A cleansing contractor keeps parks, plazas and pavements clean for several towns. It cannot find enough drivers for night and early shifts, so it wants a driverless battery road sweeper. The machine has to clear grit, leaves, cigarette ends and 66 mm drink cans, right up to the kerb, among people on foot. Anyone nearby must be able to stop it, and touching a person must stop it too.

The contractor owns the machines and repairs them in its own depots. Mechanics there have hand tools and a lift table, and worn or clogged items must come out without dismantling the body. Attendants empty the litter by hand onto barrows with beds 500 mm high. Existing gateways, storage bays and 48 V chargers stay as they are.

The maker is a sheet-metal and welding shop. It has no press for body-sized panels and assembles by hand.

| Need | Target or limit |
|---|---|
| Yearly volume | 200 |
| Swept width | at least 1.6 m |
| Output on clear runs | at least 2,500 m²/h |
| Gateway, clear width | 1.8 m |
| Length; height | at most 2.3 m; 2.0 m |
| Turn between walls | within 4.5 m |
| Litter | 100 kg, at least 120 L |
| Water against dust | 50 L, lasting the shift |
| Laden mass, for paving | at most 800 kg |
| Shift on one charge | 6 h at 1.5 kW average |
| Recharge from 48 V, 40 A chargers | within 8 h |
| Travel speed on the level | at least 7 km/h |
| Stop from travel speed, on the level | within 2 m |
| Short ramps | 10% |
| Weather | 0 to 40 °C; electrics IP54 |

**Design reasoning**

**Wide when it sweeps, narrow at the gate**

The gateway and the swept width pull against each other. A 1.6 m roller would be wider than any body I want on a pavement, and it could not follow a kerb. Suction alone costs too much power. If a can needs 25 m/s in a 150 mm duct, that is 0.44 m³/s, and at 3 kPa it takes 1.3 kW before fan losses. So I sweep mechanically and use air only for dust and leaves.

A 700 mm roller does the lifting, and 470 mm disc brushes on two front arms bring litter in from the kerb. With the arms out, the brushes span 2 × (675 + 235) = 1,820 mm. Their bristles touch inward only to about 470 mm from the centreline, while the roller ends at 350. That would leave a 120 mm strip on each side, so a second pair of discs covers 95 to 565 mm.

The arms swing in about 15° for travel, which brings the width to 1.65 m. Left out, their bristles would scrape both gateposts.

**Turning between the brushes**

Four wheels with ordinary steering, at a mean 35°, would turn about a point 1,070/tan 35° = 1.53 m off the centreline. The outer brush would then sweep a 5.6 m circle. I put a close pair of front tyres on one kingpin that turns ±60°. The turning point moves in to 0.62 m and the circle shrinks to 4.1 m. The narrow leg also leaves room for the brushes.

The price is stability. If 60% of the weight is on the rear wheels and the centre of mass lies 0.75 m up, it tips near 9.81 × 0.32/0.75 = 4.2 m/s². At 2.2 m/s and 20° of steering a bend asks for 2.2²/2.94 = 1.65 m/s². Beyond 20° the safety relay therefore holds it to 0.5 m/s.

To turn the leg on the spot I allow 0.8 × 2,800 N × 33 mm of tyre patch, or 74 N m. A 1.27 N m servo through 25:1 and a 20/80 gear pair gives about 110 N m after losses. The 42CrMo4 kingpin runs in two 30207 taper bearings, set by a nut.

**Drive and frame**

I budget 500 kg empty, but a tally of the pieces runs nearer 570 kg. I size for 720 kg laden. A bought transaxle gives 55 N m per wheel, 125 peak. A 10% ramp needs about 700 N plus 140 N of rolling drag. The wheels push 630 N continuously and 1,430 N at peak, so ramps must be short.

The chassis is 60 × 40 × 3 S235 tube, sawn, drilled in jigs and welded. With the laden weight spread between the axles, the two side rails see 7,060 N × 1,070 mm/8 over 18,260 mm³, which is 52 MPa, or about 56 at the 9 mm screw holes near mid-span. Each cross member beside the steering sees 1,400 N × 976 mm/4 over 9,130 mm³, or 37 MPa. Doubled for bumps, both stay well under the 235 MPa yield. Fatigue at the welds and holes has still to be worked out.

**Brushes that meet kerbs and ankles**

Each arm carries its head on two parallel links, so the brush keeps its tilt as it lifts 80 mm. At the top the actuator's 1,500 N still gives about 400 N of lift, against a head of roughly 100 N. A slot at its pin lets the lowered brush float. A spring takes part of the weight and leaves about 35 N on the bristles. Their drag is at most 35 × 0.5 × 0.235 = 4 N m, and the gearmotor gives 7.

A 150 N spring on a 95 mm lever holds the arm out. Drawn in, the spring has stretched to about 250 N and resists with 23 N m. The 500 N actuator still has 65 N m there. It pushes in a slot, so a kerb can also push the arm in.

A blow from ahead folds the brush back 50° about a knuckle. The brush gives 114 mm, of which 98 remain after a switch has tripped at 6°. If the brake matches the drive's peak torque, 720 kg stops from 0.5 m/s in 63 mm, plus 25 mm for a 0.05 s delay. That is why sweeping speed is 0.5 m/s.

**Litter, air and water**

The roller turns at 720 rpm, so its bristles move at 10.6 m/s and throw litter up a front duct into a stainless hopper. About 50 mm is free between bristles and front wall, so a 66 mm can presses some 16 mm into the bristles. A lifting front flap lets cans in. The fan's 600 m³/h rises at 2.7 m/s in the 716 × 85 mm duct, then passes a 4 m² pleated filter.

A tipping hopper would need a lift and moving seals. Instead the hopper stays bolted down, and two aluminium bins slide out at 506 mm, level with the barrows.

The tank is rotomoulded HDPE, because a large hollow piece needs no welded seams that way. Its outlet is in a sump, so nearly all the water is usable. Sponge between tank and straps takes up moulding tolerance and growth.

**Skin without a press**

The main shell panels (nose, sides, roof and tail) are ASA sheet, vacuum-formed on one-sided tools and trimmed. Hand-laid glass fibre would take more labour. Forming asks for draft, rounded corners and walls of one thickness. ASA grows about 0.09 mm per metre and kelvin. Over the 690 mm from middle to rear hoop and 40 K, that is 2.5 mm, so the side screws pass 11 mm holes. That takes nearly all the play of an M6 screw, so the holes must become slots to leave room for welding errors. Small covers such as the mast and pods are injection-moulded. Brackets are laser-cut, and folded where they need it.

**Power, wiring and stopping**

A 51.2 V, 200 Ah battery holds 10.2 kWh. The traction driver, the brush drivers and the computer share a sealed aluminium box, coated black. With about 1 m² of surface at 9.5 W/m²K, 180 W warms it by 19 K. Leads pass split frames with their plugs on. Beside the battery the harness drops only on the left, so the battery can slide out to the right, and slack loops serve the moving heads.

Stop buttons, front and rear safety edges, the knuckle switches and a radio stop all act on a safety relay. It opens the contactors and closes the spring brake without help from the computer.

**Building and servicing it**

The welded chassis takes transaxle, steering, chute and roller first, then the brush arms, hopper and body frame. Nose, electrics, filter deck, tail, sides, tank and roof follow. The battery and skirts go on last.

A worn roller slides out through the chute's right wall once the skirts, idler arm and a small door are off. A new one's bristles bend about 13 mm past the rear tyre on the way in. Worn discs unscrew from below. The filter drops into the empty hopper and leaves by the rear door.

**Check against the brief**

- Volume: 200 a year suits jigs, laser cutting and one-sided forming tools.
- Swept width: met, 1.82 m (at least 1.6).
- Output: met, 1.82 × 0.5 × 3,600 = 3,280 m²/h on straight runs (at least 2,500). Turns and overlap reduce it.
- Gateway: met, 1.65 m in 1.8, with about 75 mm each side. Steering accuracy is to be tested.
- Length and height: met, 2.06 m with the arms drawn in (limit 2.3), and 1.76 m (limit 2.0).
- Turn: met, 4.1 m (limit 4.5).
- Litter: to be tested. The bins hold about 139 L to their sloping brims, but only 90 L level with their low front edges, so 120 L needs the litter to heap toward the rear. If it does not, the outlet and those edges must rise. The 100 kg load and the pickup of cans, grit, leaves and cigarette ends, up to the kerb, are to be tested too. A full bin weighs over 50 kg, so it is slid, not carried.
- Water: the tank holds 50.6 L as drawn, but about 49 L if moulded 1% small, so it must be some 10 mm taller. Four nozzles at 0.15 L/min would empty it in 83 minutes, so the pump runs about 23% of the time. Whether that binds the dust is to be tested.
- Laden mass: about 720 kg by tally. Total and axle loads are to be weighed.
- Shift: 6.8 h at 1.5 kW by calculation, from a new battery drained flat, to be tested. Below 88% of its capacity the battery misses the 6 h and must be replaced. Roller, fan and disc motors at full rating already put out 1,510 W, and draw more.
- Recharge: about 5 h at 40 A plus the final taper (limit 8), if the chargers' end voltage suits 16 lithium cells and their plugs fit the socket and its pilot contact. The contractor has to confirm both.
- Travel speed: met, 7.9 km/h (at least 7), but only with the brushes up, the steering within 20° and nothing within 3 m; otherwise the safety relay holds it to 0.5 m/s.
- Stop: 720 × 2.2²/(2 × 1,430) = 1.2 m of braking, plus 0.3 m for a 0.15 s delay (0.1 s to miss a lost heartbeat and 0.05 s to act), makes about 1.55 m (limit 2); to be tested.
- Stop by anyone nearby: one button on each cheek and one at the rear. The cheek ones lie some 400 mm inside the outer tips of the lowered brushes, so they must move back, clear of them.
- Ramps: met on peak torque, 1,430 N against 840 N at 10%, for short climbs only.
- Weather: at 40 °C the box reaches about 59 °C, and the safety relay is good to 70 °C. Sun on the shell takes a share of those 11 K, yet to be calculated. Heat and IP54 are to be tested, including the battery, whose bay is not sealed.

The weak spots are in contact with people. The knuckle has only 10 mm in hand on the level, and downhill on a 10% ramp the machine needs more distance than the fold gives. Down ramps the safety relay, given a tilt sensor, must hold it to 0.35 m/s: 720 × 0.35²/(2 × 730) = 0.06 m, plus 18 mm for the delay, makes 78 mm. The brake's torque, so far assumed, has to be measured on the laden machine, and its stops on wet leaves too: 1,430 N needs a grip of 0.44 from rear tyres that braking unloads to 0.6 × 7,060 − 1,430 × 0.75/1.07 = 3,230 N. If they slide, both speeds must fall. The 0.5 m/s is the rear axle's: at full steering the outer brush, 1.82 m from the turning point, moves at 0.5 × 1.82/0.62, or nearly 1.5 m/s. The limit must fall as the machine steers, until the brush is no faster than on a straight. A raised brush can fold only a little before its guard meets the body. The front band and skirts must be cut back until it folds as far as a lowered one. The front safety edge is 20 mm deep and the rear one 70 mm, both less than the 88 mm stopping distance, so they end a push but do not prevent the touch. Both must yield by more than 88 mm after they trip; the length has 240 mm to spare, but barrows will stand farther from the bins. The front sensor pods, 1.16 m up, reach some 17 mm ahead of the front edge and have no contact switch. Nor have the flanks between the edges, and a brush pushed from the side can swing in without tripping one. In those places the need to stop on touch is missed. All four pods need sprung feet that trip a switch and yield as far as the edges, for the rear ones stand some 130 mm out from the flanks. The flanks need safety edges, and so do the brush guards, which lie 235 − 136 = 99 mm inside the bristle tips, so that a kerb stops the machine only when it gets past the bristles. The model below has none of the changes that this text calls for yet, and it cannot be released until it has them all.

design.py (build123d, millimetres) builds the pieces and their assembly, and ends with product, the parts list, where each made piece names the folder of its shop programs. Its other words: bodies: what moves as one, the first standing still; joins: how the copies of a body hold; joints: a tree, each at 0 in the pose drawn; stops: copies that meet at the end of a range; loops: pins that close a linkage; couples: gears, screws, belts and cables; rolls: how it runs on the floor; springs: their two ends; cables: drawn only; order: each copy with the way it comes from, and how far; show: about six seconds of the product at work; along: threaded on before the wire is fixed; carries: the load of its use; yearly: how many are made in a year; spec: the ratings, loads, sizes and flows of such a product; drives: what moves each axis; tools: tool points with their payload. Part 1 of 7:

FILE: design.py
"""Driverless road sweeper. x points to its left, y rearward from the front band, z up from the road."""

import contextlib
import functools
import math

from build123d import *


# ---------------------------------------------------------------- sizes: shell
WALL, DRAFT = 3, 1  # formed and moulded ASA
SEAM = 3  # gap between panels
LEAD_IN = 0.5  # chamfer of bores and seats
SILL_Z, ROOF_Z, EAVE_Z = 483, 1422, 1398
SILL_X, FLANK_X, CABIN_X = 530, 550, 500  # half widths: at the sill, below the shoulder, above it
BULGE_Z, SHOULDER_H = 610, 66
NOSE_Y, NOSE_SEAM, TAIL_SEAM, TAIL_Y = 70, 365, 1720, 1835
ROOF_X, ROOF_FLAT = 380, 210  # half widths of the roof panel and of its level middle
SKIRT_OUT = 25  # a forming tool runs on so far past the trim line
CHEEK_SLOPE = 0.05
# Stations: y; half width at sill, flank and cabin; height of crease, eave and roof; eave radius
NOSE_ROWS = [(y, sill, flank, CABIN_X - CHEEK_SLOPE * (NOSE_SEAM - y), *heights) for y, sill, flank, *heights in (
    (20, 468, 489, 690, 1376, 1405, 200), (200, 510, 529, 777, 1387, 1414, 182), (NOSE_SEAM, SILL_X, FLANK_X, 835, EAVE_Z, ROOF_Z, 165))]
SIDE_ROWS = [(y, SILL_X, FLANK_X, CABIN_X, crease, EAVE_Z, ROOF_Z, 165) for y, crease in ((NOSE_SEAM, 835), (1040, 1024), (TAIL_SEAM, 1148))]
TAIL_ROWS = [SIDE_ROWS[-1], (TAIL_Y, 523, 542, 492, 1150, 1378, 1406, 165)]
CREASE_R, TAIL_R, RIM_R = 26, 20, 10
FACE_Y, FACE_KNEE, FACE_R, BROW_R = -12, 640, 2400, 3300  # upright to the knee, then bowed back
FACE_T, RECESS, BOND = 3, 3.2, 0.1  # the face panels lie in the recess on a bond line
FACE = [(170, 536, 1500), (416, 567, 136), (432, 715, 600), (437, 800, 1200), (441, 1000, 2500), (421, 1321, 100), (150, 1373, 750)]  # half outlines: x, z, radius
RIM = [(170, 492, 1500), (450, 524, 172), (468, 700, 600), (474, 790, 1200), (478, 1000, 2500), (453, 1348, 134), (150, 1405, 750)]
FACE_SEAM_Z, FACE_SEAM_R = 835, 70
FACE_SCREWS = [(s * x, z) for x, z in ((374, 1285), (172, 1345)) for s in (1, -1)]
LAMP_X, LAMP_Z, LAMP_D, LAMP_BODY = 320, 716, 105, 86
CAMERA_WINDOW, DEPTH_WINDOW = (1265, 124, 156, 20), (930, 114, 68, 6)  # height of the middle; width, height and corner of the pocket
DOOR_FRONT, DOOR_BACK, DOOR_TOP = 445, 1660, 1378
GROOVE_R, GROOVE_DEPTH, GROOVE_RISE = 7, 1.5, 6  # the door's lower seam runs on to the tail's corner as a formed groove
BATTERY_HATCH, SERVICE_HATCH, CHARGE_HATCH = (NOSE_SEAM - 1.5, 930, SILL_Z - 3, 763), (1070, 1470, 582, 872), (1420, 1650, 945, 1080)  # y0, y1, z0, z1
CATCH_REACH = 45  # from a panel's edge to its lock or screw
DOOR_LOCKS = [(DOOR_FRONT + CATCH_REACH, 1017), (DOOR_BACK - CATCH_REACH, 1235)]
LOCK_HOLE, KNUCKLE_R, DOOR_HINGE = 19.2, 3, (441.5, DOOR_TOP - SEAM / 2)  # a door swings up about a hinge that lies in its top seam
HINGE_BOND, DOOR_LEAN = (16, 2), 41  # the elastic bond under each of its leaves; the door's slope there
HINGE_BONDS = [Pos(-26, 0, SEAM / 2), Pos(0, 0, -8.45) * Rot(0, 180 + DOOR_LEAN, 0)]  # from its pin: on the fixed leaf, and on the door
DOOR_BARS = {"Door rail": ((8, 40), (565, 1036), (1440, 1226)), "Door stile": ((15, 15), (535, 1000), (535, 1240))}  # stiffeners: section; y and z of their ends
HATCH_LOCKS = {BATTERY_HATCH: 720, SERVICE_HATCH: 717, CHARGE_HATCH: 1008}  # heights
REAR_DOOR_X, REAR_DOOR_Z = 385, 985
HINGE_Z, HINGE_HOLES, HINGE_PLATE_T = (600, 890), (18, 19), 5
REAR_LOCKS = [(-362, z + 22) for z in HINGE_Z]
GRILLE, GRILLE_SCREWS, GRILLE_HOLE = 150, 62, 110
SEAL_W, SEAL_T = 6, 4.5  # foam strip, squeezed a third in the seams
TAIL_LAMP, REAR_STOP, REAR_RESET, REAR_CAMERA, EXHAUST = (455, 800), (-300, 1090), (-210, 1090), (0, 1320), (110, 1171)  # x, z on the tail
PLINTH = (305, 1280, 1625, 1450)  # raised roof over the fan: half width, front, back, top
ROOF_RIBS, RIB_X, RIB_H = range(1310, 1600, 48), (105, 275), 8
MAST_Y, MAST_RAKE, MAST_TOP, MAST_D = 525, 25, 1672, (250, 150)
LIDAR_D, LIDAR_H, LIDAR_Z, LIDAR_PCD = 97.5, 100, 1662, 76
AERIALS, RADIO, BEACON = [(0, 760, ROOF_Z), (0, 1560, PLINTH[3])], (0, 1145, ROOF_Z), (160, 1130, ROOF_Z)
POD_FOOT, POD_AT, POD_D, POD_TILT = (165, 1143), (71, -177, 20), 170, 8  # y and z of its foot; from there to the middle of its shoulder
REAR_POD_AT = (1768, 988)
CHEEK_LOUVRE, PILLAR_LOUVRE = (145, 958, 80, 9, 23), (406, 1148, 62, 4, 27)  # y, z, width, fins, pitch
LOUVRE_SLOT = -7.2  # a slot lies under each fin
CHEEK_STOP, WORK_LAMP, SIDE_CAMERA, MARKER, REAR_MARKER = (240, 1012), (275, 1095), (270, 1257), (173, 556), (1430, 538)  # y, z
CHEEK_NUTS, CHIN_NUT = [(335, 1000), (335, 1150)], (200, 590)
STUD, STUD_HOLE = 12, 12.5  # sensors, lamps and aerials stand on hollow M12 x 1 studs

# ---------------------------------------------------------------- sizes: chassis and body frame
FRAME_Z, TUBE_W, TUBE_H, TUBE_T = 478, 40, 60, 3
TUBE_Z, UNDER_Z = FRAME_Z - TUBE_H / 2, FRAME_Z - TUBE_H
RAIL_X, RAIL_FRONT, RAIL_BACK = 508, 190, 1815
SPAN = 2 * RAIL_X - TUBE_W
NOSE_MEMBER_Y, NOSE_MEMBER_X, NOSE_BEAM_X = 22, 315, 280
FRONT_MEMBER_Y, SWING_Y, BEAM_Y, CHUTE_MEMBER_Y, REAR_MEMBER_Y = 210, 430, 724, (874, 1278), 1795
BEARER_X, BEARER_Y, BEARER_L = 350, (CHUTE_MEMBER_Y[1] + REAR_MEMBER_Y) / 2, REAR_MEMBER_Y - CHUTE_MEMBER_Y[1] - TUBE_W
DECK_T, PLATE_T, WASHER_T = 3, 6, 5
RIVET_HOLE, CLINCH_HOLE = {5: 7, 6: 9}, {4: 5.4, 5: 6.4, 6: 8.7}  # by thread: thin walls take rivet nuts or clinch nuts
DECK_GLAND, BATTERY_DECK, BATTERY_DECK_T = (235, 150, 40), (450, 432, 853), 5
BUMPER_H, BUMPER_T, BUMPER_X, BUMPER_Y, BUMPER_END, BUMPER_R = 25, 5, 533, -62, 235, 65  # a flat bar on edge, along its middle
FRONT_EDGE, REAR_EDGE, REAR_EDGE_Z, REAR_EDGE_SCREWS = 20, (1000, 40, 70), 400, (-450, -150, 150, 450)  # safety edges: the front one's depth; the rear one's length, height and depth
EDGE_LEAD, EDGE_HOLE = 75, 12  # the front edge's lead passes the band's first facet so far from its corner
SKIRT_T, SKIRT_Z, SKIRT_TOP, SKIRT_SCREW_Z = 2, 165, 455, 438
BAND_PLAN = [(326, 0), (489, 44), (SILL_X, 188), (SILL_X, 235)]
BAND_SCREWS, BAND_ARCH, WING_SCREW_Y = (-280, -150, 150, 280), 392, 215
SKIRT_SEAMS, ARCH_R = (237, 1098), 195
FRONT_SKIRT_SCREWS, REAR_SKIRT_SCREWS, APRON_SCREWS = (272, 667, 1062), (1135, 1450, 1765), (-440, -150, 150, 440)
RADAR_BOX, RADAR_Z, RADAR_SCREWS = (244, 246, 62), 294, (110, 111)
BAND_SONAR, BAND_PLUG, APRON_SONARS, APRON_SONAR_Z = (300, 301), (26, 360), (-400, -130, 130, 400), 330
BAND_CLIP, WING_CLIP = (160, 190), (WING_SCREW_Y, 336)  # screws in the band and its wings; the cable clips behind them are left out
NOZZLE_X, NOZZLE_Y, NOZZLE_SCREWS, NOZZLE_SCREW_Z = 239, 36, (272, 304), 192
HOOP_Y, HOOP_X, HOOP_TOP, HOOP_R, POST, POST_T = (405, 1000, 1690), 472, 1394, 175, 30, 2
HOOP_HOLES, ROOF_NUT_X, FOOT_SCREW, PANEL_SCREW_Z = (720, 810, 970, 1190), 120, 27, (870, 1130)
RAIL_SCREW_Y, FOOT_SCREW_Y = (WING_SCREW_Y, *FRONT_SKIRT_SCREWS, *REAR_SKIRT_SCREWS), [y + step for y in HOOP_Y for step in (FOOT_SCREW, -FOOT_SCREW)]
SIDE_NUTS = [(HOOP_Y[0], 810, FLANK_X), (HOOP_Y[0], 970, CABIN_X), (HOOP_Y[0], 1190, CABIN_X), *((y, z, FLANK_X) for y in HOOP_Y[1:] for z in (720, 970))]
ROOF_SCREWS, ROOF_PAD = [(x, y) for x in (ROOF_NUT_X, -ROOF_NUT_X) for y in HOOP_Y], ROOF_Z - WALL - HOOP_TOP - POST / 2
TAIL_NUT_X, TAIL_NUT_Z, DOOR_BRACKET_T = 430, (530, 1080), 8
SHELF_RAIL_Z, SHELF_BEARERS, FILTER_Z = 800, (900, 1150), 968
SHELF_Z = FILTER_Z - POST  # over the chute's hood: the tank leaves a bay of 300 before the lid of the electrics

# ---------------------------------------------------------------- sizes: running gear
TYRE_D, TYRE_W, RIM_D, WHEEL_PCD, HUB_D, HUB_FLANGE, FLANGE_T = 350, 102, 152, 100, 66, 124, 16  # 4.00-6, four bolts on 100
AXLE_Z, STEER_Y, AXLE_Y, FRONT_TRACK, REAR_TRACK = TYRE_D / 2, 320, 1390, 172, 950
PAD_Z, PAD_BOLTS = 215, (16, 50)
STEER_PLATE, STEER_T, HOUSING_PCD, STEER_RANGE = (200, 190, 430), 12, 116, 60
HOUSING_Z, LOWER_CONE_Z, UPPER_CUP_Z, TAPER_T = 366, 376, 479, 18.25  # two 30207
MODULE, WHEEL_TEETH, PINION_TEETH, GEAR_W, GEAR_HUB, STOP_R = 2.5, 80, 20, 25, 25, 80
GEAR_Z, PINION_X, SERVO_PLATE_Z = UPPER_CUP_Z + TAPER_T, MODULE * (WHEEL_TEETH + PINION_TEETH) / 2, 552
PILLARS, SERVO_PCD, ENCODER_X = [(x, y) for x in (-105, 180) for y in (-75, 75)], 70, 36

# ---------------------------------------------------------------- sizes: brushes
BRUSH_D, BRUSH_DISC, BRUSH_DROP, BRUSH_TILT, BRUSH_PCD, GEARBOX_PCD = 470, 232, 114, 4, 68, 94
SEAT_Z = BRUSH_DROP * math.cos(math.radians(BRUSH_TILT)) + BRUSH_D / 2 * math.sin(math.radians(BRUSH_TILT))
CARRIER_D, CARRIER_REACH, CARRIER_TAIL, GUARD_D, HEAD_NOZZLE = 240, 160, 120, 16, (20, 82)  # reach: from the brush to the knuckle; the tail runs on from there
SWING_X, SWING_OUT, SWING_IN, CARRIER_TURN = 385, 22, 16, 75  # the arm stands 22 degrees out from straight ahead
FORK, SLEEVE_Z, SLEEVE_TOP, PIN, PIN_HOLE, LUG_HOLE, EYE = 38, 195, 400, 10, 10.2, 10.5, 13
FORK_W, SLIDING_SHOULDER = FORK + 2 * PLATE_T, 55  # a pin that slides in slots has two washers and 1 of end play
LINK_L, LINK_DROOP, LINK_W, LINK_H, LINK_X, LINK_RISE, HEAD_PIN_Z = 275, 8, 35, 25, 50, 55, 180
HEAD_X = LINK_X + LINK_L * math.cos(math.radians(LINK_DROOP))
ROOT_PIN_Z = HEAD_PIN_Z + LINK_L * math.sin(math.radians(LINK_DROOP))
JACK_ROOT, JACK_TIP, FLOAT = (40, 396), (HEAD_X - 10, 282), 10  # the actuator's pins, and the slot that lets the brush float
LEVER_Z, LEVER_STOP, LEVER_L, STOP_PIN, EAR_R, EAR_HOLE, ANCHOR_T = 385, 55, 95, 20, 8, 7, 4
SPRING_D, SPRING_WIRE, SPRING_L = 20, 3, 202
HOOK_Y = SWING_Y - 1.3 - SPRING_L  # each hook bears on the near side of its hole
ANCHOR_Y = HOOK_Y - 1.7
LUG_REACH, LUG_Z, BEAM_PIN_Z = 56, 440, 185
DRAW_R, DRAW_L, DRAW_STROKE = 135, SWING_Y - FRONT_MEMBER_Y - LUG_REACH, 34.5  # the actuator that draws an arm in: lever, length, and stroke to its end switch, 2 short of the arm's stop
JAW_Z, ANCHOR_Z = LEVER_Z - FORK - PLATE_T, 335  # undersides of its forks and of its anchor
KNUCKLE_X, KNUCKLE_L, KNUCKLE_FOLD = HEAD_X + 37, 80, 50  # a blow from ahead folds the carrier back by so many degrees
KNUCKLE_Z = SEAT_Z + CARRIER_REACH * math.cos(math.radians(CARRIER_TURN)) * math.sin(math.radians(BRUSH_TILT))
KNUCKLE_STOP, KNUCKLE_STOP_D, KNUCKLE_SWITCH, SWITCH_GAP = 46, 12, 65, 8
SWITCH_TURN = CARRIER_TURN - 8  # the switch stands just inside the trailing edge of the carrier's tail
RELIEF_EAR, RELIEF_D, RELIEF_WIRE = (50, 56), 25, 2.5
BEAM_SPRING_X, BEAM_SPRING_Z, BEAM_SPRING_D, BEAM_SPRING_WIRE = 205, (215, 400), 18, 1.6
# Strokes of the actuators, from where new bristles touch the road: down for contact and wear, and up for travel
ARM_STROKE, INNER_STROKE, ROLLER_STROKE = (-9, 22), (-20, 50), (-6, 15)  # the brushes move -33 to 80, -20 to 50 and -25 to 65
GUIDE_X, GUIDE_Z, GUIDE_L, INNER_AT, INNER_TURN, BEAM_X = 70, SLEEVE_Z - INNER_STROKE[0], 130, (330, 567), 46, 250
BEAM_FACE = BEAM_Y - FORK / 2 - PLATE_T
ROLLER_D, ROLLER_L, ROLLER_Y, ROLLER_LIFT, ROLLER_PIN_X = 280, 700, 1090, 65, 335
PIVOT, ARM_X, ARM_T, HANGER_X, SHAFT_D, SHAFT_GROUND, UNIT_BOLTS = (840, 250), 402, 12, 150, 25, 24.95, 99
ROLLER_JACK, HANGER_LEAN = (BEAM_Y + LUG_REACH, 257), 45  # the lift shaft's bearings stand aslant, clear of the chute
BELT_PITCH, BELT_W, BELT_C, BELT_X, PULLEY_TEETH, MOTOR_Y, MOTOR_BOLTS = 5, 25, 301.5, 420, (24, 100), 863, 69.6
ROLLER_AT = (ROLLER_Y, ROLLER_D / 2)
MOTOR_AT = (MOTOR_Y, ROLLER_D / 2 + math.sqrt(BELT_C**2 - (ROLLER_Y - MOTOR_Y) ** 2))

# ---------------------------------------------------------------- sizes: litter, air, water and electrics
CHUTE_X, CHUTE_Y, CHUTE_Z, CHUTE_R, OUTLET_Y, CHUTE_FOOT_X = 358, (896, 1255), 75, 150, 1211, 385
CHUTE_KNEE, CHUTE_LEAN, CHUTE_DEPTH = 160, 17, 85  # above the knee the duct leans back
OUTLET, GASKET_W, GASKET_T, GASKET_GAP = (320, 772, 882), 18, 10, 7
CHUTE_TOP = OUTLET[2] + SKIRT_T  # the roof is flush with the outlet, so that no lip stops the litter
ROLLER_DOOR_TOP, ROLLER_DOOR_SCREWS = 322, [(975, 302), (1183, 302), (1230, 252)]
FLAP_T, FLAP_SCREW_Z, LONG_FLAP_SCREWS, SIDE_FLAP_SCREWS = 4, 84, (-320, -110, 110, 320), (-110, 110)
FLAP_L, FLAP_HINGE_X, FLAP_HINGE_Z, LIP_SCREW_Z = 2 * CHUTE_X - 6, 215, 112, 73  # the front flap lifts for cans and bottles
FLAP_JACK_X, FLAP_PIN, FLAP_JACK_TOP, FLAP_STROKE = -70, (CHUTE_Y[0] - 25, 89), (CHUTE_MEMBER_Y[0] + 10, UNDER_Z - LUG_REACH + TUBE_W / 2), 47
FILTER_Y, FILTER_HOLE, FILTER_FLANGE, FILTER_SCREWS, PLENUM = 1446, (280, 160), 5, (308, 120), (325, 205, 140)
HOPPER_X, HOPPER_FLANGE, HOPPER_T, HOPPER_FEET = 325, 342, 1.5, (1330, 1745)  # half widths of the tub, and of the faces that seal
HOPPER_Y, HOPPER_Z = (OUTLET_Y + DECK_T + GASKET_GAP, TAIL_Y - WALL - GASKET_GAP), (SILL_Z + 20, FILTER_Z - GASKET_GAP)  # front and rim; floor and top
MOUTH_X, MOUTH_TOP, RUNNER, RUNNER_X, GUIDE_H = 322, 940, (15, 3), (15, 306), 25
BIN, BIN_X, BIN_FRONT, BIN_GRIP, BIN_GRIP_D = (316, 571, 428), 160.5, 256, (270, 400), 25  # width, length and height; its front is lower; y and z of its grip
BIN_HANDLE_Z, BUFFER_Z, DOOR_RIB, DOOR_RIB_Z = 850, 720, (20, 610), (545, 915)
FILTER_DECK_SCREWS, FAN_SCREWS, SOCKET_Y = (-190, 190), 125, 1520
SOCKET_STEP = 45  # the charge socket lies that far ahead of the bracket's middle, and the isolator as far behind
TANK, TANK_Y, TANK_WALL, TANK_R, STRAP_X, FILLER_X, PUMP_AT = (690, 280, 290), sum(SHELF_BEARERS) / 2, 5, 35, 200, 270, (405, 60)
TANK_BED = (600, 25, 6)  # the tank lies on two rubber strips
SHELF_WINDOW, SUMP, SUMP_HOLE, SUMP_DEPTH, SUMP_R = 160, 80, 81.5, 30, 15  # its sump centres it in the shelf, and holds the outlet
TANK_PAD, TANK_GAP, TANK_STOP_Y, TANK_STOP_H = (30, 100, 20), 13, 45, 70  # sponge fills the gap to straps and stops, and takes up the moulding's 1% and its growth
STRAP_H = TANK_BED[2] + TANK[2] + TANK_GAP
BATTERY, BATTERY_Y, BATTERY_BOLTS = (760, 370, 270), 640, (398, 150)
PANEL_Y, PANEL_Z, COVER_X, COVER_Z, COVER_DEPTH = HOOP_Y[0] + POST / 2, (815, 1215), 425, (825, 1205), 136
BOX_FLANGE, BOX_SEAL_T, BOX_SEAL_GAP = 20, 4, 3
ENTRY_X, ENTRY_DEPTH, ENTRY_WINDOW = range(-320, 321, 160), 100, (112, 40)  # windows for the cables in the box's top and bottom, that far from the panel; every plug passes them
ENTRY_FRAME, ENTRY_SCREWS, INSERT = (147, 58, 17), (65, 16), 20
PANEL_FACE = PANEL_Y + PLATE_T
BOARD, BOARD_HOLES, BOARD_AT, BOARD_RISE = (210, 120, 1.6), (100, 55), (62, 1128), 8
TERMINAL_PITCH, TERMINAL_ROW = 13, 52
TERMINALS = [["drive supply", "left lift", "right lift", "left draw", "right draw", "inner lift", "roller lift", "flap lift", "pump", "sounder", "left knuckle", "right knuckle", "encoder", "CAN"],
             ["supply", "hopper", "ultrasonic", "shaker", "beacon", *(f"{side} {lamp}" for lamp in ("headlamp", "work lamp", "markers", "tail lamp") for side in ("left", "right"))]]  # the board's lower and upper row
# What is screwed to the electrics panel: length, width, height and number of sockets; x and z of each in the box; x and z of each sealed one on the panel's front
UNITS = {"Traction driver": ((170, 120, 60, 7), [(115, 900)], []), "Main contactor": ((60, 60, 70, 5), [(265, 885), (365, 885)], []),
         "Main fuse": ((95, 40, 40, 2), [(-60, 885)], []), "Bus block": ((110, 70, 40, 14), [(-215, 885)], []), "Safety relay": ((75, 85, 80, 16), [(-345, 895)], []),
         "Brush driver": ((85, 60, 34, 4), [(x, 1015) for x in (340, 220, 100, -20, -140)], []), "Network switch": ((150, 60, 30, 16), [(-310, 1015)], []),
         "Computer": ((210, 120, 70, 7), [(-285, 1130)], []), "Control fuse": ((60, 50, 40, 5), [(-105, 1135)], []),
         "Converter 24 V": ((85, 70, 36, 3), [(350, 1135)], [(240, 1070)]), "Converter 12 V": ((75, 70, 36, 3), [(232, 1135)], []),
         "Precharge unit": ((70, 50, 35, 4), [], [(240, 930)]), "Charge relay": ((90, 60, 45, 4), [], [(-190, 930)]),
         "Junction box": ((90, 50, 22, 8), [], [(-100, 1180), (0, 1040)]), "Sounder": ((70, 70, 45, 1), [], [(-190, 1070)]), "Stop receiver": ((90, 50, 30, 1), [], [(-330, 1050)])}
SOCKET_PITCH = 17


# ---------------------------------------------------------------- drawing aids
UP, DOWN, FRONT, BACK, LEFT, RIGHT = (Vector(v) for v in ((0, 0, 1), (0, 0, -1), (0, -1, 0), (0, 1, 0), (1, 0, 0), (-1, 0, 0)))
LOW = (Align.CENTER, Align.CENTER, Align.MIN)
HIGH = (Align.CENTER, Align.CENTER, Align.MAX)


def turns(points):
    """For each corner of a closed run: the way in and the way out."""
    return [((p - points[k - 1]).normalized(), (points[(k + 1) % len(points)] - p).normalized()) for k, p in enumerate(points)]


def moved_in(corners, inset):
    """Counter-clockwise corners (u, v) or (u, v, radius), moved in by inset."""
    out = []
    for c, (into, onward) in zip(corners, turns([Vector(c[0], c[1]) for c in corners])):
        shift = Vector(-into.Y - onward.Y, into.X + onward.X) * (inset / (1 + into.dot(onward)))
        radius = max(c[2] - math.copysign(1, into.cross(onward).Z) * inset, 0) if len(c) > 2 and c[2] else 0
        out.append((c[0] + shift.X, c[1] + shift.Y, radius))
    return out


def rounded_edges(points, radii):
    """A closed run of straights with an arc at each corner that has a radius."""
    edges, arcs = [], []
    for tip, radius, (into, onward) in zip(points, radii, turns(points)):
        half = math.radians(into.get_angle(onward)) / 2
        leg = radius * math.tan(half)
        arcs.append((tip - into * leg, tip + (onward - into).normalized() * (radius / math.cos(half) - radius) if leg else tip, tip + onward * leg))
    for (start, middle, end), following in zip(arcs, arcs[1:] + arcs[:1]):
        if (end - start).length > 1e-6:
            edges.append(Edge.make_three_point_arc(start, middle, end))
        if (following[0] - end).length > 1e-6:
            edges.append(Edge.make_line(end, following[0]))
    return edges


def outline(corners, inset=0.0):
    corners = moved_in(corners, inset)
    face = Face(Wire(rounded_edges([Vector(u, v) for u, v, _ in corners], [r for *_, r in corners])))
    return face if face.normal_at().Z > 0 else -face


def both_halves(half):
    """Corners up the +u side, continued down the other."""
    return [*half, *((-c[0], *c[1:]) for c in reversed(half) if c[0])]


def window(u0, u1, v0, v1, radius=0):
    return [(u0, v0, radius), (u1, v0, radius), (u1, v1, radius), (u0, v1, radius)]


def across(y):
    """The plane at y with u = x and v = z; it faces forward."""
    return Plane.XZ.offset(-y)


def lengthwise(x):
    """The plane at x with u = y and v = z."""
    return Plane.YZ.offset(x)


def level(z):
    return Plane.XY.offset(z)


def prism(plane, corners, depth, inset=0.0):
    return Solid.extrude(plane * outline(corners, inset), plane.z_dir * depth)


def tapered(plane, corners, height, inset=0.0):
    """A prism that narrows by the draft."""
    rings = [plane.offset(rise) * outline(corners, inset + rise * math.tan(math.radians(DRAFT))) for rise in (0, height)]
    return Solid.make_loft([ring.outer_wire() for ring in rings], ruled=True)


def grid(us, vs):
    return [(u, v) for u in us for v in vs]


def pm(u):
    return (u, -u)


def circle_of(diameter, count, start=45):
    return [(diameter / 2 * math.cos(a := math.radians(start + 360 * k / count)), diameter / 2 * math.sin(a)) for k in range(count)]


def centred(width, height, radius=0, u=0, v=0):
    return window(u - width / 2, u + width / 2, v - height / 2, v + height / 2, radius)


def polar(radius, degrees):
    return (radius * math.cos(math.radians(degrees)), radius * math.sin(math.radians(degrees)))


# Features. Each works on the part being built; depth runs along the plane's normal.
CUT, KEEP = Mode.SUBTRACT, Mode.INTERSECT


def slab(plane, corners, depth, mode=Mode.ADD, inset=0.0):
    extrude(plane * outline(corners, inset), amount=abs(depth), dir=plane.z_dir * math.copysign(1, depth), mode=mode)


def rounds(plane, points, diameter, depth, mode=Mode.ADD):
    with Locations(*(plane.location * Pos(u, v, depth / 2) for u, v in points)):
        Cylinder(diameter / 2, abs(depth), mode=mode)


def holes(plane, points, diameter, depth):
    rounds(plane, points, diameter, depth, CUT)


def slot(plane, start, end, width, depth, mode=CUT):
    way = Vector(end) - Vector(start)
    place = Location((Vector(start) + Vector(end)) / 2, math.degrees(math.atan2(way.Y, way.X)))
    slab(Plane(plane.location * place), centred(way.length + width, width, width / 2), depth, mode)


def turned(profile, mode=Mode.ADD):
    """Revolves corners (radius, z) or (radius, z, fillet) about z."""
    revolve(Plane.XZ * outline(profile), Axis.Z, mode=mode)


def led_in(diameter, start, end):
    """The profile of a bore with a chamfer at each end."""
    inward = math.copysign(LEAD_IN, end - start)
    return [(diameter / 2 + LEAD_IN, start), (diameter / 2, start + inward), (diameter / 2, end - inward), (diameter / 2 + LEAD_IN, end)]


def bored(diameter, start, end):
    turned([(0, start), *led_in(diameter, start, end), (0, end)], CUT)


def tube(plane, width, height, wall, length):
    """A length of square or rectangular tube, with its middle on the plane."""
    slab(plane.offset(-length / 2), centred(width, height, 2 * wall), length)
    slab(plane.offset(-length / 2), centred(width, height, 2 * wall), length, CUT, wall)


def folded(path, thickness, radius=None):
    """The corners of a bent sheet's section: one face follows the path, and the metal lies to its left."""
    points, near, far = [Vector(p[0], p[1]) for p in path], [], []
    for k, p in enumerate(points):
        into = (p - points[k - 1] if k else points[1] - p).normalized()
        onward = (points[k + 1] - p).normalized() if k + 1 < len(points) else into
        turn, inner = into.cross(onward).Z, path[k][2] if len(path[k]) > 2 else radius or thickness
        other = p + Vector(-into.Y - onward.Y, into.X + onward.X) * (thickness / (1 + into.dot(onward)))
        radii = (0, 0) if abs(turn) < 1e-9 else (inner + thickness, inner) if turn > 0 else (inner, inner + thickness)
        near.append((p.X, p.Y, radii[0]))
        far.append((other.X, other.Y, radii[1]))
    return near + far[::-1]


def hat(half, height, foot, *radius):
    """The path of a hat section that stands on v = 0; folded() lays the metal outside it."""
    return [(-half - foot, 0), (-half, 0), (-half, height, *radius), (half, height, *radius), (half, 0), (half + foot, 0)]


def hexagon(across_flats):
    return [polar(across_flats / math.sqrt(3), 60 * k) for k in range(6)]


def gear_corners(teeth, backlash=0.1):
    """An involute spur gear of 20 degrees, with a tooth on +x."""
    pitch = MODULE * teeth / 2
    base, root, tip = pitch * math.cos(math.radians(20)), pitch - 1.25 * MODULE, pitch + MODULE
    involute = lambda r: math.tan(a := math.acos(min(base / r, 1))) - a
    half = lambda r: math.degrees((math.pi * MODULE / 2 - backlash) / (2 * pitch) + involute(pitch) - involute(r))
    radii = [root] * (base > root) + [max(base, root) + (tip - max(base, root)) * k / 4 for k in range(5)]
    return [polar(r, 360 * k / teeth + side * half(r)) for k in range(teeth) for side, run in ((-1, radii), (1, radii[::-1])) for r in run]


# ---------------------------------------------------------------- the parts list
PIECES = {}
STEEL, ALUMINIUM, SHEET_ALUMINIUM, STAINLESS = "mild steel S235", "aluminium 6061-T6", "aluminium 5052-H32", "stainless steel 304"
BLACK, GREY, TEAL, GREEN, LIME, ORANGE = "#1c1d20 paint", "#8d979e paint", "#2ccfc6 paint", "#4fc832 paint", "#a5d631 paint", "#f2641c paint"


def title(function):
    return function.__name__[5:].replace("_", " ").capitalize()


def made(material, finish, **more):
    """Lists the piece that the function below builds as made in the shop."""
    def listed(function):
        PIECES[title(function)] = {"folder": function.__name__[5:], "material": material, "finish": finish, **more}
        return function
    return listed


def bought(name, material, finish, grams, *threads, **more):
    """Lists it as bought."""
    def listed(function):
        PIECES[title(function)] = {"bought": name, "material": material, "finish": finish, "grams": grams, **({"threads": list(threads)} if threads else {}), **more}
        return function
    return listed


PITCH = {3: 0.5, 4: 0.7, 5: 0.8, 6: 1, 8: 1.25, 10: 1.5, 12: 1.75, 20: 2.5}


def thread(d, start, end, male=False, pitch=None):
    return {"male": male, "d": d, "pitch": pitch or PITCH[d], "from": list(start), "to": list(end)}


def tapped(d, points, z0, z1):
    return [thread(d, (x, y, z0), (x, y, z1)) for x, y in points]


def stud(length):
    return thread(STUD, (0, 0, 0), (0, 0, -length), True, 1)


# ---------------------------------------------------------------- shell: the body's form
def row_at(rows, y):
    """The station at y, on a smooth curve through the given ones."""
    shares = [math.prod((y - other[0]) / (row[0] - other[0]) for other in rows if other is not row) for row in rows]
    return [sum(share * row[i] for share, row in zip(shares, rows)) for i in range(len(rows[0]))]


def body_corners(rows, y, inset=0.0):
    _, sill, flank, cabin, crease, eave, roof, eave_r = row_at(rows, y)
    below = SILL_Z - 2 * SKIRT_OUT - 0.06 * (0 if rows is SIDE_ROWS else min(y - NOSE_Y, TAIL_Y - y))  # a forming tool has draft underneath too
    foot = sill - (flank - sill) * (SILL_Z - below) / (BULGE_Z - SILL_Z)
    half = [(RIM[0][0], below - 8, 1500), (foot, below, 25), (flank, BULGE_Z, 700), (flank, crease, CREASE_R), (cabin, crease + SHOULDER_H, CREASE_R), (cabin, eave, eave_r), (ROOF_FLAT, roof, 1200)]
    return moved_in(both_halves(half), inset)


def body_ring(rows, y, inset=0.0, bow=0.0):
    """The edges of the body's outline at y. With bow = 1 it leans back above the knee, as the brow does."""
    places = [y + bow * max(z - FACE_KNEE, 0) ** 2 / (2 * BROW_R) for _, z, _ in body_corners(rows, y, inset)]
    corners = [body_corners(rows, at, inset)[k] for k, at in enumerate(places)]
    return rounded_edges([Vector(x, at, z) for (x, z, _), at in zip(corners, places)], [r for *_, r in corners])


def skinned(runs, ends):
    """A solid from runs of outlines, each run lofted smoothly, and the faces that close it."""
    return Solid(Shell([*ends, *(face for run in runs for face in Shell.make_loft(run).faces())])).fix()


def face_y(z, back=0.0):
    """Where the face's surface lies at height z, or one that is parallel to it."""
    return FACE_Y + FACE_R - math.sqrt((FACE_R - back) ** 2 - max(z - FACE_KNEE, 0) ** 2)


def on_face(x, z, back=0.0):
    """A place on the face, with z pointing out of it."""
    lean = math.degrees(math.asin(max(z - FACE_KNEE, 0) / (FACE_R - back)))
    return Location((x, face_y(z, back), z), (90 - lean, 0, 0))


def sampled(edges):
    return [edge @ (k / 4) for edge in edges for k in range(4)]


def face_ring(half, inset, back):
    flat = moved_in(both_halves(half), inset)
    return [Vector(p.X, face_y(p.Y, back), p.Y) for p in sampled(rounded_edges([Vector(x, z) for x, z, _ in flat], [r for *_, r in flat]))]


@functools.cache
def nose_body(inset):
    """The nose as a solid; with inset = WALL, the room inside it. Cheeks, chin, rim and recess flow into each other."""
    cheeks = [sampled(body_ring(NOSE_ROWS, y, bow=bow)) for y, bow in ((NOSE_SEAM + SKIRT_OUT, 0), (225, 0.5), (NOSE_Y, 1))]
    root, chin = face_ring(RIM, -1, 22), []
    for t in (k / 8 for k in range(1, 9)):
        ring = []
        for before, a, b in zip(cheeks[1], cheeks[2], root):
            reach = 0.62 * (a.Y - b.Y)
            leave, arrive = a + (a - before).normalized() * reach, b + Vector(0, reach, 0)
            ring.append(a * (1 - t) ** 3 + leave * (3 * t * (1 - t) ** 2) + arrive * (3 * t * t * (1 - t)) + b * t**3)
        chin.append(ring)
    edge = [face_ring(RIM, RIM_R * (1 - math.cos(a)), RIM_R * (1 - math.sin(a))) for a in (k * math.pi / 8 for k in range(5))]
    recess = [face_ring(FACE, -9 + 8 * t, RECESS * t * t * (3 - 2 * t)) for t in (0, 1 / 3, 2 / 3, 1)]
    rings, wires = [*cheeks, *chin, *edge, *recess], []
    for i, ring in enumerate(rings):
        points = []
        for j, p in enumerate(ring):
            around = (ring[(j + 1) % len(ring)] - p).normalized() + (p - ring[j - 1]).normalized()
            onward = sum(((b[j] - a[j]).normalized() for a, b in zip(rings[max(i - 1, 0):i + 1], rings[max(i, 1):i + 2])), Vector())
            outward = around.cross(onward).normalized() if i < len(rings) - 1 else Plane(on_face(p.X, p.Z)).z_dir
            points.append(p - (outward if i else Vector(outward.X, 0, outward.Z)) * inset)
        wires.append([Edge.make_spline((points + points[:1])[j:j + 5]) for j in range(0, len(points), 4)])
    half = len(wires[-1]) // 2
    floor = [Face.make_surface_from_curves(left, right.reversed(reconstruct=True)) for left, right in zip(wires[-1][:half - 1], wires[-1][-2::-1])]
    wires = [Wire(edges) for edges in wires]
    return skinned([wires[a:b + 1] for a, b in ((0, 2), (2, 10), (10, 11), (11, 15), (15, 16), (16, 19))], [Face(wires[0]), *floor])


@functools.cache
def tail_body(inset):
    reach = TAIL_R - inset
    corner = [Wire(body_ring(TAIL_ROWS, TAIL_Y - TAIL_R + reach * math.sin(a), TAIL_R - reach * math.cos(a))) for a in (k * math.pi / 8 for k in range(5))]
    mouth = Wire(body_ring(TAIL_ROWS, TAIL_SEAM - SKIRT_OUT, inset))
    return skinned([[mouth, corner[0]], corner], [Face(mouth), Face(corner[-1])])


@functools.cache
def mid_body(inset):
    rings = [Wire(body_ring(SIDE_ROWS, y, inset)) for y in (NOSE_SEAM - SKIRT_OUT, (NOSE_SEAM + TAIL_SEAM) / 2, TAIL_SEAM + SKIRT_OUT)]
    return skinned([rings], [Face(rings[0]), Face(rings[-1])])


def seam_grooves(rows, span, inset):
    """A rod along the shoulder on either side, between two stations; it runs out beyond them."""
    rods = []
    for side in (1, -1):
        start, end = (Vector(side * (row[3] + GROOVE_R - GROOVE_DEPTH), row[0], row[4] + SHOULDER_H + GROOVE_RISE) for row in (row_at(rows, y) for y in span))
        radius, length = GROOVE_R + inset, (end - start).length + 30
        half = Wire.make_polygon([(0, 0, -30), (radius - 2 * GROOVE_DEPTH, 0, -30), (radius, 0, 0), (radius, 0, length), (0, 0, length)])
        rods.append(Plane(start, x_dir=(end - start).cross(Vector(0, 0, side)), z_dir=end - start) * Solid.revolve(Face(half), 360, Axis.Z))
    return rods


def grooved_mid_body(inset):
    return mid_body(inset).cut(*seam_grooves(SIDE_ROWS, (DOOR_BACK, TAIL_SEAM), inset))


def grooved_tail_body(inset):
    return tail_body(inset).cut(*seam_grooves(TAIL_ROWS, (TAIL_SEAM, TAIL_Y), inset))


# ---------------------------------------------------------------- chassis: tubes lie about their middles
TOP, BOTTOM = level(TUBE_H / 2), level(-TUBE_H / 2)


@made(STEEL, BLACK)
def make_side_rail():
    middle = (RAIL_FRONT + RAIL_BACK) / 2
    with BuildPart() as rail:
        tube(Plane.XZ, TUBE_W, TUBE_H, TUBE_T, RAIL_BACK - RAIL_FRONT)
        holes(lengthwise(-TUBE_W), [(y - middle, SKIRT_SCREW_Z - TUBE_Z) for y in RAIL_SCREW_Y], RIVET_HOLE[6], 2 * TUBE_W)
        holes(TOP, [(0, y - middle) for y in FOOT_SCREW_Y], RIVET_HOLE[6], -TUBE_T)
    return rail.part


@made(STEEL, BLACK)
def make_front_member():
    with BuildPart() as member:
        tube(Plane.YZ, TUBE_W, TUBE_H, TUBE_T, SPAN)
    return member.part


@made(STEEL, BLACK)
def make_swing_member():
    with BuildPart() as member:
        tube(Plane.YZ, TUBE_W, TUBE_H, TUBE_T, SPAN)
        holes(BOTTOM, grid(pm(SWING_X), [0]), 24.2, TUBE_H)
        holes(BOTTOM, grid(pm(SWING_X - LEVER_STOP), [0]), STOP_PIN + 0.2, TUBE_H)
    return member.part


@made(STEEL, BLACK)
def make_guide_member():
    with BuildPart() as member:
        tube(Plane.YZ, TUBE_W, TUBE_H, TUBE_T, SPAN)
        holes(BOTTOM, grid(pm(GUIDE_X), [0]), 24.2, TUBE_H)
    return member.part


@made(STEEL, BLACK)
def make_chute_member():
    with BuildPart() as member:
        tube(Plane.YZ, TUBE_W, TUBE_H, TUBE_T, SPAN)
        holes(TOP, grid(pm(CHUTE_FOOT_X), [0]), RIVET_HOLE[6], -TUBE_T)
    return member.part


@made(STEEL, BLACK)
def make_rear_member():
    with BuildPart() as member:
        tube(Plane.YZ, TUBE_W, TUBE_H, TUBE_T, SPAN)
        holes(across(TUBE_W / 2), grid(APRON_SCREWS, [SKIRT_SCREW_Z - TUBE_Z]), RIVET_HOLE[6], TUBE_T)
    return member.part


@made(STEEL, BLACK)
def make_nose_member():
    with BuildPart() as member:
        tube(Plane.YZ, TUBE_W, TUBE_H, TUBE_T, 2 * NOSE_MEMBER_X)
        holes(across(-TUBE_W / 2), grid(BAND_SCREWS, [SKIRT_SCREW_Z - TUBE_Z]), RIVET_HOLE[6], -TUBE_T)
    return member.part


@made(STEEL, BLACK)
def make_nose_beam():
    with BuildPart() as beam:
        tube(Plane.XZ, TUBE_W, TUBE_H, TUBE_T, FRONT_MEMBER_Y - NOSE_MEMBER_Y - TUBE_W)
    return beam.part


@made(STEEL, BLACK)
def make_axle_bearer():
    with BuildPart() as bearer:
        tube(Plane.XZ, TUBE_W, TUBE_H, TUBE_T, BEARER_L)
        holes(TOP, [(0, y - BEARER_Y) for y in HOPPER_FEET], RIVET_HOLE[6], -TUBE_T)
    return bearer.part


@made(STEEL, BLACK)
def make_axle_post():
    with BuildPart() as post:
        tube(Plane.XY, TUBE_W, TUBE_H, TUBE_T, UNDER_Z - PAD_Z - STEER_T)
    return post.part


PAD, PAD_HOLES = centred(62, 130, 6), grid(*map(pm, PAD_BOLTS))


@made(STEEL, BLACK)
def make_axle_foot():
    with BuildPart() as foot:
        slab(Plane.XY, PAD, STEER_T)
        holes(Plane.XY, PAD_HOLES, 10, STEER_T)
        holes(Plane.XY, [(0, 0)], 14, STEER_T)  # drains the post
    return foot.part


@made(STEEL, BLACK)
def make_steering_plate():
    half, front, back = STEER_PLATE
    with BuildPart() as plate:
        slab(Plane.XY, window(-half, half, front - STEER_Y, back - STEER_Y, 8), STEER_T)
        holes(Plane.XY, [(0, 0)], 90.4, STEER_T)
        holes(Plane.XY, circle_of(HOUSING_PCD, 6, 0) + PILLARS, 8, STEER_T)
    return plate.part


@made(STEEL, BLACK)
def make_steering_stop():
    with BuildPart() as stop:
        slab(Plane.XY, window(STOP_R - 12, STOP_R + 18, -10, 10), GEAR_HUB + 5)
    return stop.part


@made(STEEL, BLACK)
def make_front_deck():
    """Carries the nose, and reaches out to the bumper as its shelf."""
    edge, notch, back = BUMPER_X + BUMPER_T / 2, STEER_PLATE[0] + 1, NOSE_SEAM - 2
    half = [(edge, BUMPER_Y - BUMPER_T / 2, BUMPER_R + BUMPER_T / 2), (edge, BUMPER_END, 5), (SILL_X - 2, BUMPER_END + 20, 5), (SILL_X - 2, back, 3), (notch, back, 3), (notch, STEER_PLATE[1] - 1, 3)]
    with BuildPart() as deck:
        slab(Plane.XY, both_halves(half), DECK_T)
        holes(Plane.XY, grid(pm(DECK_GLAND[0]), DECK_GLAND[1:2]), DECK_GLAND[2], DECK_T)
    return deck.part


@made(STEEL, BLACK)
def make_battery_deck():
    half, front, back = BATTERY_DECK
    with BuildPart() as deck:
        corners = ((half, front), (half, back), (CHUTE_X - 10, back), (CHUTE_X - 10, CHUTE_MEMBER_Y[0]))
        slab(Plane.XY, both_halves([(x, y - BATTERY_Y, 5) for x, y in corners]), BATTERY_DECK_T)
        holes(Plane.XY, grid(*map(pm, BATTERY_BOLTS)), 9, BATTERY_DECK_T)
    return deck.part


def bumper_path():
    return FilletPolyline((BUMPER_X, BUMPER_END), (BUMPER_X, BUMPER_Y), (-BUMPER_X, BUMPER_Y), (-BUMPER_X, BUMPER_END), radius=BUMPER_R)


def edge_lead():
    """Where the front edge's lead passes the band."""
    return Location(band_facet(1)) * Pos(EDGE_LEAD, FRAME_Z - BUMPER_H / 2)


@made(STEEL, BLACK)
def make_bumper():
    """It stiffens the deck's rim and backs the safety edge."""
    with BuildPart() as bumper:
        with BuildLine() as path:
            bumper_path()
        sweep(across(BUMPER_END) * outline(centred(BUMPER_T, BUMPER_H, 0, BUMPER_X)), path.wire())
        holes(across(0), [(edge_lead().position.X, 0)], EDGE_HOLE, 100)
    return bumper.part


@bought("safety edge 25 x 20, round nose, self-adhesive foot, 1650 long, 8k2, IP67, lead with M8 plug", "rubber EPDM", "#26282c plastic", 520)
def make_front_safety_edge():
    back, nose = BUMPER_X + BUMPER_T / 2, BUMPER_H / 2
    with BuildPart() as edge:  # its switching chamber is left out
        with BuildLine() as path:
            bumper_path()
        sweep(across(BUMPER_END) * outline([(back, -nose), (back + FRONT_EDGE, -nose, 12), (back + FRONT_EDGE, nose, 12), (back, nose)]), path.wire())
    return edge.part


@bought("safety edge 40 x 70 on an aluminium rail, 1000 long, 8k2, IP67, lead with M8 plug", "aluminium and EPDM", "black rubber", 1100, *tapped(5, grid(REAR_EDGE_SCREWS, [0]), 0, 10))
def make_rear_safety_edge():
    length, height, depth = REAR_EDGE
    with BuildPart() as edge:
        slab(lengthwise(-length / 2), both_halves([(height / 2 - 2, 0), (height / 2 - 2, 14), (height / 2, 14), (height / 2, depth, 19)]), length)
        holes(Plane.XY, grid(REAR_EDGE_SCREWS, [0]), 5, 10)
        holes(Plane.XY, [(0, 0)], 18, 4)  # its lead leaves here
    return edge.part


POST_END = SLEEVE_Z - 1.5 - UNDER_Z


def post_profile(d):
    return [(11.5, TUBE_H - 1), (12, TUBE_H - 1.5), (12, 0), (19, 0), (19, -16), (d / 2, -16), (d / 2, POST_END + 1), (11.5, POST_END)]


PIVOT_POST, GUIDE_POST = post_profile(24.94), post_profile(24.5)


def hanging_post(profile):
    with BuildPart() as post:
        turned([(0, profile[0][1]), *profile, (0, POST_END)])
        holes(level(POST_END), [(0, 0)], 10, 24)
    return post.part


@made("structural steel S355", BLACK)
def make_pivot_post():
    """A brush arm swings on it."""
    return hanging_post(PIVOT_POST)


@made("structural steel S355", BLACK)
def make_guide_post():
    """The inner beam slides on two; their play takes up what welding does to their spacing."""
    return hanging_post(GUIDE_POST)


@made(STEEL, BLACK)
def make_stop_pin():
    with BuildPart() as pin:
        rounds(level(LEVER_Z - 8 - UNDER_Z), [(0, 0)], STOP_PIN, FRAME_Z - 1 - LEVER_Z + 8)
    return pin.part


@made(STEEL, BLACK)
def make_spring_anchor():
    """Its hole is the origin; its foot lies ahead, under the front member."""
    foot = UNDER_Z - LEVER_Z - PLATE_T / 2 - ANCHOR_T
    with BuildPart() as anchor:
        slab(lengthwise(-12), folded([(-38, foot), (-20, foot), (-20, -ANCHOR_T / 2), (EAR_R, -ANCHOR_T / 2)], ANCHOR_T), 24)
        holes(level(-ANCHOR_T / 2), [(0, 0)], EAR_HOLE, ANCHOR_T)
    return anchor.part


@made(STEEL, BLACK)
def make_actuator_anchor():
    """A stub of tube under the front member. Two lugs on it fork the swing actuator, whose 500 N bend it with 4 MPa."""
    with BuildPart() as anchor:
        tube(Plane.XY, TUBE_H, TUBE_W, TUBE_T, UNDER_Z - ANCHOR_Z)
    return anchor.part


@made(STEEL, BLACK)
def make_spring_ear():
    """Its hole is the origin; it lies on the guide member's front."""
    rise = UNDER_Z - BEAM_SPRING_Z[1]
    with BuildPart() as ear:
        slab(across(ANCHOR_T / 2), both_halves([(EAR_R, -EAR_R, EAR_R - 1), (14, rise + 35, 2)]), ANCHOR_T)
        holes(across(ANCHOR_T / 2), [(0, 0)], EAR_HOLE, ANCHOR_T)
    return ear.part


@made(STEEL, BLACK)
def make_actuator_lug():
    """Its pin is the origin; the cross member lies toward +y."""
    root = LUG_REACH - TUBE_W / 2
    with BuildPart() as lug:
        slab(Plane.YZ, [(-12, -12, 11), (root, -12), (root, 30), (-12, 12, 12)], PLATE_T)
        holes(Plane.YZ, [(0, 0)], LUG_HOLE, PLATE_T)
    return lug.part


@made(STEEL, BLACK)
def make_roller_hanger():
    y, z, gap = CHUTE_MEMBER_Y[0] - PIVOT[0], UNDER_Z - PIVOT[1], SHAFT_D / 2 + 2
    with BuildPart() as hanger:
        slab(Plane.YZ, [(-55, -55, 15), (y + 19, -55, 15), (y + 19, z), (y - 19, z), (-55, 20, 20)], ARM_T)
        slot(Plane.YZ, (0, 0), (0, -70), 2 * gap, ARM_T)
        holes(Plane.YZ, circle_of(UNIT_BOLTS, 2, HANGER_LEAN), 12, ARM_T)
    return hanger.part


@made(STEEL, BLACK)
def make_chin_bracket():
    rise = CHIN_NUT[1] - FRAME_Z - DECK_T
    with BuildPart() as bracket:
        slab(lengthwise(-20), folded([(0, rise + 18), (0, 0), (60, 0)], DECK_T), 40)
        holes(Plane.XZ, [(0, rise)], 7, -DECK_T)
    return bracket.part


# ---------------------------------------------------------------- black band and skirts
def band_facet(k):
    """The plane of the band's k-th facet on the left, with u running outward from its inner corner."""
    start, end = (Vector(p) for p in BAND_PLAN[k - 1:k + 1])
    return Plane(start, x_dir=end - start, z_dir=(end - start).cross(Vector(0, 0, 1)))

@made(STEEL, BLACK)
def make_front_band():
    with BuildPart() as band:
        slab(level(SKIRT_Z), folded([*((-x, y) for x, y in reversed(BAND_PLAN)), *BAND_PLAN], SKIRT_T), FRAME_Z - 2 - SKIRT_Z)
        with BuildPart(mode=Mode.PRIVATE) as arch:  # the brush arm passes here
            slab(band_facet(1).offset(5), [(8, SKIRT_Z), (8, 100), (175, 100), (175, BAND_ARCH), (158, BAND_ARCH), (122, 222)], -15)
            slab(lengthwise(BAND_PLAN[1][0] - 5), [(BAND_PLAN[1][1], 100), (245, 100), (245, SKIRT_Z - 4), (196, SKIRT_Z + 37), (196, BAND_ARCH), (BAND_PLAN[1][1], BAND_ARCH)], 60)
        add([arch.part, arch.part.mirror(Plane.YZ)], mode=CUT)
        holes(Plane.XZ, grid(BAND_SCREWS, [SKIRT_SCREW_Z]) + grid([s * x for x in NOZZLE_SCREWS for s in (1, -1)], [NOZZLE_SCREW_Z]), 6.6, -SKIRT_T)
        holes(Plane.XZ, grid(pm(RADAR_SCREWS[0]), [RADAR_Z + z for z in pm(RADAR_SCREWS[1])]), 6.6, -SKIRT_T)
        holes(Plane.XZ, [*grid(pm(BAND_SONAR[0]), BAND_SONAR[1:]), (0, RADAR_Z)], STUD_HOLE, -SKIRT_T)
        holes(band_facet(1), [BAND_PLUG], 25, -SKIRT_T)
        holes(Plane(edge_lead()), [(0, 0)], EDGE_HOLE, -SKIRT_T)
        holes(lengthwise(-SILL_X), [(WING_SCREW_Y, SKIRT_SCREW_Z), WING_CLIP], 6.6, 2 * SILL_X)
        holes(Plane.XZ, grid(pm(BAND_CLIP[0]), BAND_CLIP[1:]), 6.6, -SKIRT_T)
    return band.part


@bought("hole plug 25 mm, domed head 30, panel 0.8 to 3.2", "PA6", "#4a4d52 plastic", 2)
def make_band_plug():
    with BuildPart() as plug:
        turned([(0, 1.6), (15, 0.6), (15, 0), (12.45, 0), (12.45, -SKIRT_T), (12.95, -SKIRT_T - 0.2), (11.95, -9.5), (11.2, -9.5), (11.2, 0), (0, 0)])
        holes(level(-0.8), circle_of(24, 6), 2.6, -9)  # parts its fingers
    return plug.part


@made(SHEET_ALUMINIUM, BLACK)
def make_front_skirt():
    """Its outer face is x = 0, and it serves on either side."""
    length = SKIRT_SEAMS[1] - 1 - SKIRT_SEAMS[0]
    with BuildPart() as skirt:
        slab(across(length / 2), folded([(-20, SKIRT_Z), (0, SKIRT_Z), (0, SKIRT_TOP)], SKIRT_T), length)
        holes(Plane.YZ, [(y - FRONT_SKIRT_SCREWS[1], SKIRT_SCREW_Z) for y in FRONT_SKIRT_SCREWS], 6.6, -SKIRT_T)
    return skirt.part


@made(SHEET_ALUMINIUM, BLACK)
def make_rear_skirt():
    with BuildPart() as skirt:
        slab(Plane.YZ, window(SKIRT_SEAMS[1] + 1, RAIL_BACK + SKIRT_T, SKIRT_Z, SKIRT_TOP, 3), SKIRT_T)
        slot(Plane.YZ, (AXLE_Y, 0), (AXLE_Y, AXLE_Z), 2 * ARCH_R, SKIRT_T)
        holes(Plane.YZ, grid(REAR_SKIRT_SCREWS, [SKIRT_SCREW_Z]), 6.6, SKIRT_T)
    return skirt.part


@made(SHEET_ALUMINIUM, BLACK)
def make_rear_apron():
    half = SILL_X - SKIRT_T - 0.5
    with BuildPart() as apron:
        slab(lengthwise(-half), folded([(-20, SKIRT_Z), (SKIRT_T, SKIRT_Z), (SKIRT_T, FRAME_Z - 2)], SKIRT_T), 2 * half)
        holes(Plane.XZ, grid(APRON_SCREWS, [SKIRT_SCREW_Z]), 6.6, -SKIRT_T)
        holes(Plane.XZ, grid(APRON_SONARS, [APRON_SONAR_Z]), STUD_HOLE, -SKIRT_T)
        holes(Plane.XZ, grid(REAR_EDGE_SCREWS, [REAR_EDGE_Z]), 5.5, -SKIRT_T)
        holes(Plane.XZ, [(0, REAR_EDGE_Z)], EDGE_HOLE, -SKIRT_T)
    return apron.part


def radar_form(inset=0.0):
    width, height, depth = RADAR_BOX
    box = tapered(Plane.XY, centred(width, height, 9), depth - inset, inset)
    return box.fillet(4.5 - inset, box.edges().group_by(Axis.Z)[-1])


@made("ASA", "#26282c plastic")
def make_radar_cover():
    depth = RADAR_BOX[2]
    with BuildPart() as cover:
        add(radar_form())
        add(radar_form(WALL), mode=CUT)
        holes(level(depth - WALL), grid(*map(pm, RADAR_SCREWS)), 6.6, WALL)
    return cover.part


SPACER_L = RADAR_BOX[2] - WALL


@bought("spacer sleeve 6.4 x 12 x 59", "aluminium", "anodised aluminium", 13)
def make_spacer_sleeve():
    with BuildPart() as spacer:
        turned(window(3.2, 6, 0, SPACER_L))
    return spacer.part


@made(STAINLESS, "stainless steel")
def make_nozzle_bracket():
    """Screwed behind the band; it serves on either side."""
    step = (NOZZLE_SCREWS[1] - NOZZLE_SCREWS[0]) / 2
    reach = NOZZLE_SCREWS[0] + step - NOZZLE_X
    with BuildPart() as bracket:
        slab(lengthwise(-30), folded([(0, 14), (0, -24), (NOZZLE_Y + 14, -24)], DECK_T, 4), 60)
        slab(level(-24), window(-reach - 14, reach + 14, 18, NOZZLE_Y + 14, 5), DECK_T)
        holes(Plane.XZ, grid(pm(step), [0]), 6.6, -DECK_T)
        holes(level(-24), grid(pm(reach), [NOZZLE_Y - SKIRT_T]), STUD_HOLE, DECK_T)
    return bracket.part


# ---------------------------------------------------------------- body frame
FLOAT_HOLE = 11  # a side panel's screw may stand 2.5 off its place in the hoop


@made(STEEL, GREY)
def make_hoop():
    foot = FRAME_Z + PLATE_T
    with BuildPart() as hoop:
        with BuildLine(Plane.XZ) as path:
            FilletPolyline((HOOP_X, foot), (HOOP_X, HOOP_TOP), (-HOOP_X, HOOP_TOP), (-HOOP_X, foot), radius=HOOP_R)
        with BuildSketch(level(foot)):
            with Locations((HOOP_X, 0)):
                RectangleRounded(POST, POST, 2 * POST_T)
                RectangleRounded(POST - 2 * POST_T, POST - 2 * POST_T, POST_T, mode=CUT)
        sweep(path=path.wire())
        holes(lengthwise(-FLANK_X), grid([0], HOOP_HOLES), FLOAT_HOLE, 2 * FLANK_X)
        holes(level(HOOP_TOP), grid(pm(ROOF_NUT_X), [0]), RIVET_HOLE[6], POST)
        holes(across(POST / 2), grid(pm(HOOP_X), PANEL_SCREW_Z), RIVET_HOLE[5], POST_T)
    return hoop.part


@made(STEEL, GREY)
def make_hoop_foot():
    """The hoop stands on its origin, and the rail lies toward +x."""
    with BuildPart() as foot:
        slab(Plane.XY, window(-21, RAIL_X - HOOP_X + 12, -FOOT_SCREW - 11, FOOT_SCREW + 11, 5), PLATE_T)
        holes(Plane.XY, grid([RAIL_X - HOOP_X], pm(FOOT_SCREW)), 6.6, PLATE_T)
        holes(Plane.XY, [(0, 0)], 8, PLATE_T)  # vents the hoop
    return foot.part


@made(STEEL, GREY)
def make_shelf_rail():
    with BuildPart() as rail:
        tube(Plane.XZ, POST, POST, POST_T, HOOP_Y[1] - HOOP_Y[0] - POST)
    return rail.part


@made(STEEL, GREY)
def make_filter_rail():
    with BuildPart() as rail:
        tube(Plane.XZ, POST, POST, POST_T, HOOP_Y[2] - HOOP_Y[1] - POST)
        holes(level(POST / 2), [(0, FILTER_Y + y - sum(HOOP_Y[1:]) / 2) for y in FILTER_DECK_SCREWS], RIVET_HOLE[5], -POST_T)
    return rail.part


@made(STEEL, GREY)
def make_shelf_bearer():
    with BuildPart() as bearer:
        tube(Plane.YZ, POST, POST, POST_T, 2 * HOOP_X + POST)
    return bearer.part


@made(STEEL, GREY)
def make_shelf_post():
    with BuildPart() as post:
        tube(Plane.XY, POST, POST, POST_T, SHELF_Z - POST - SHELF_RAIL_Z)
        holes(Plane.XZ, [(0, -40)], 5, POST)  # vent
    return post.part


STRAP_FEET, PUMP_FEET = grid(pm(STRAP_X), pm(TANK[1] / 2 + TANK_GAP + 25)), grid(pm(28), pm(45))
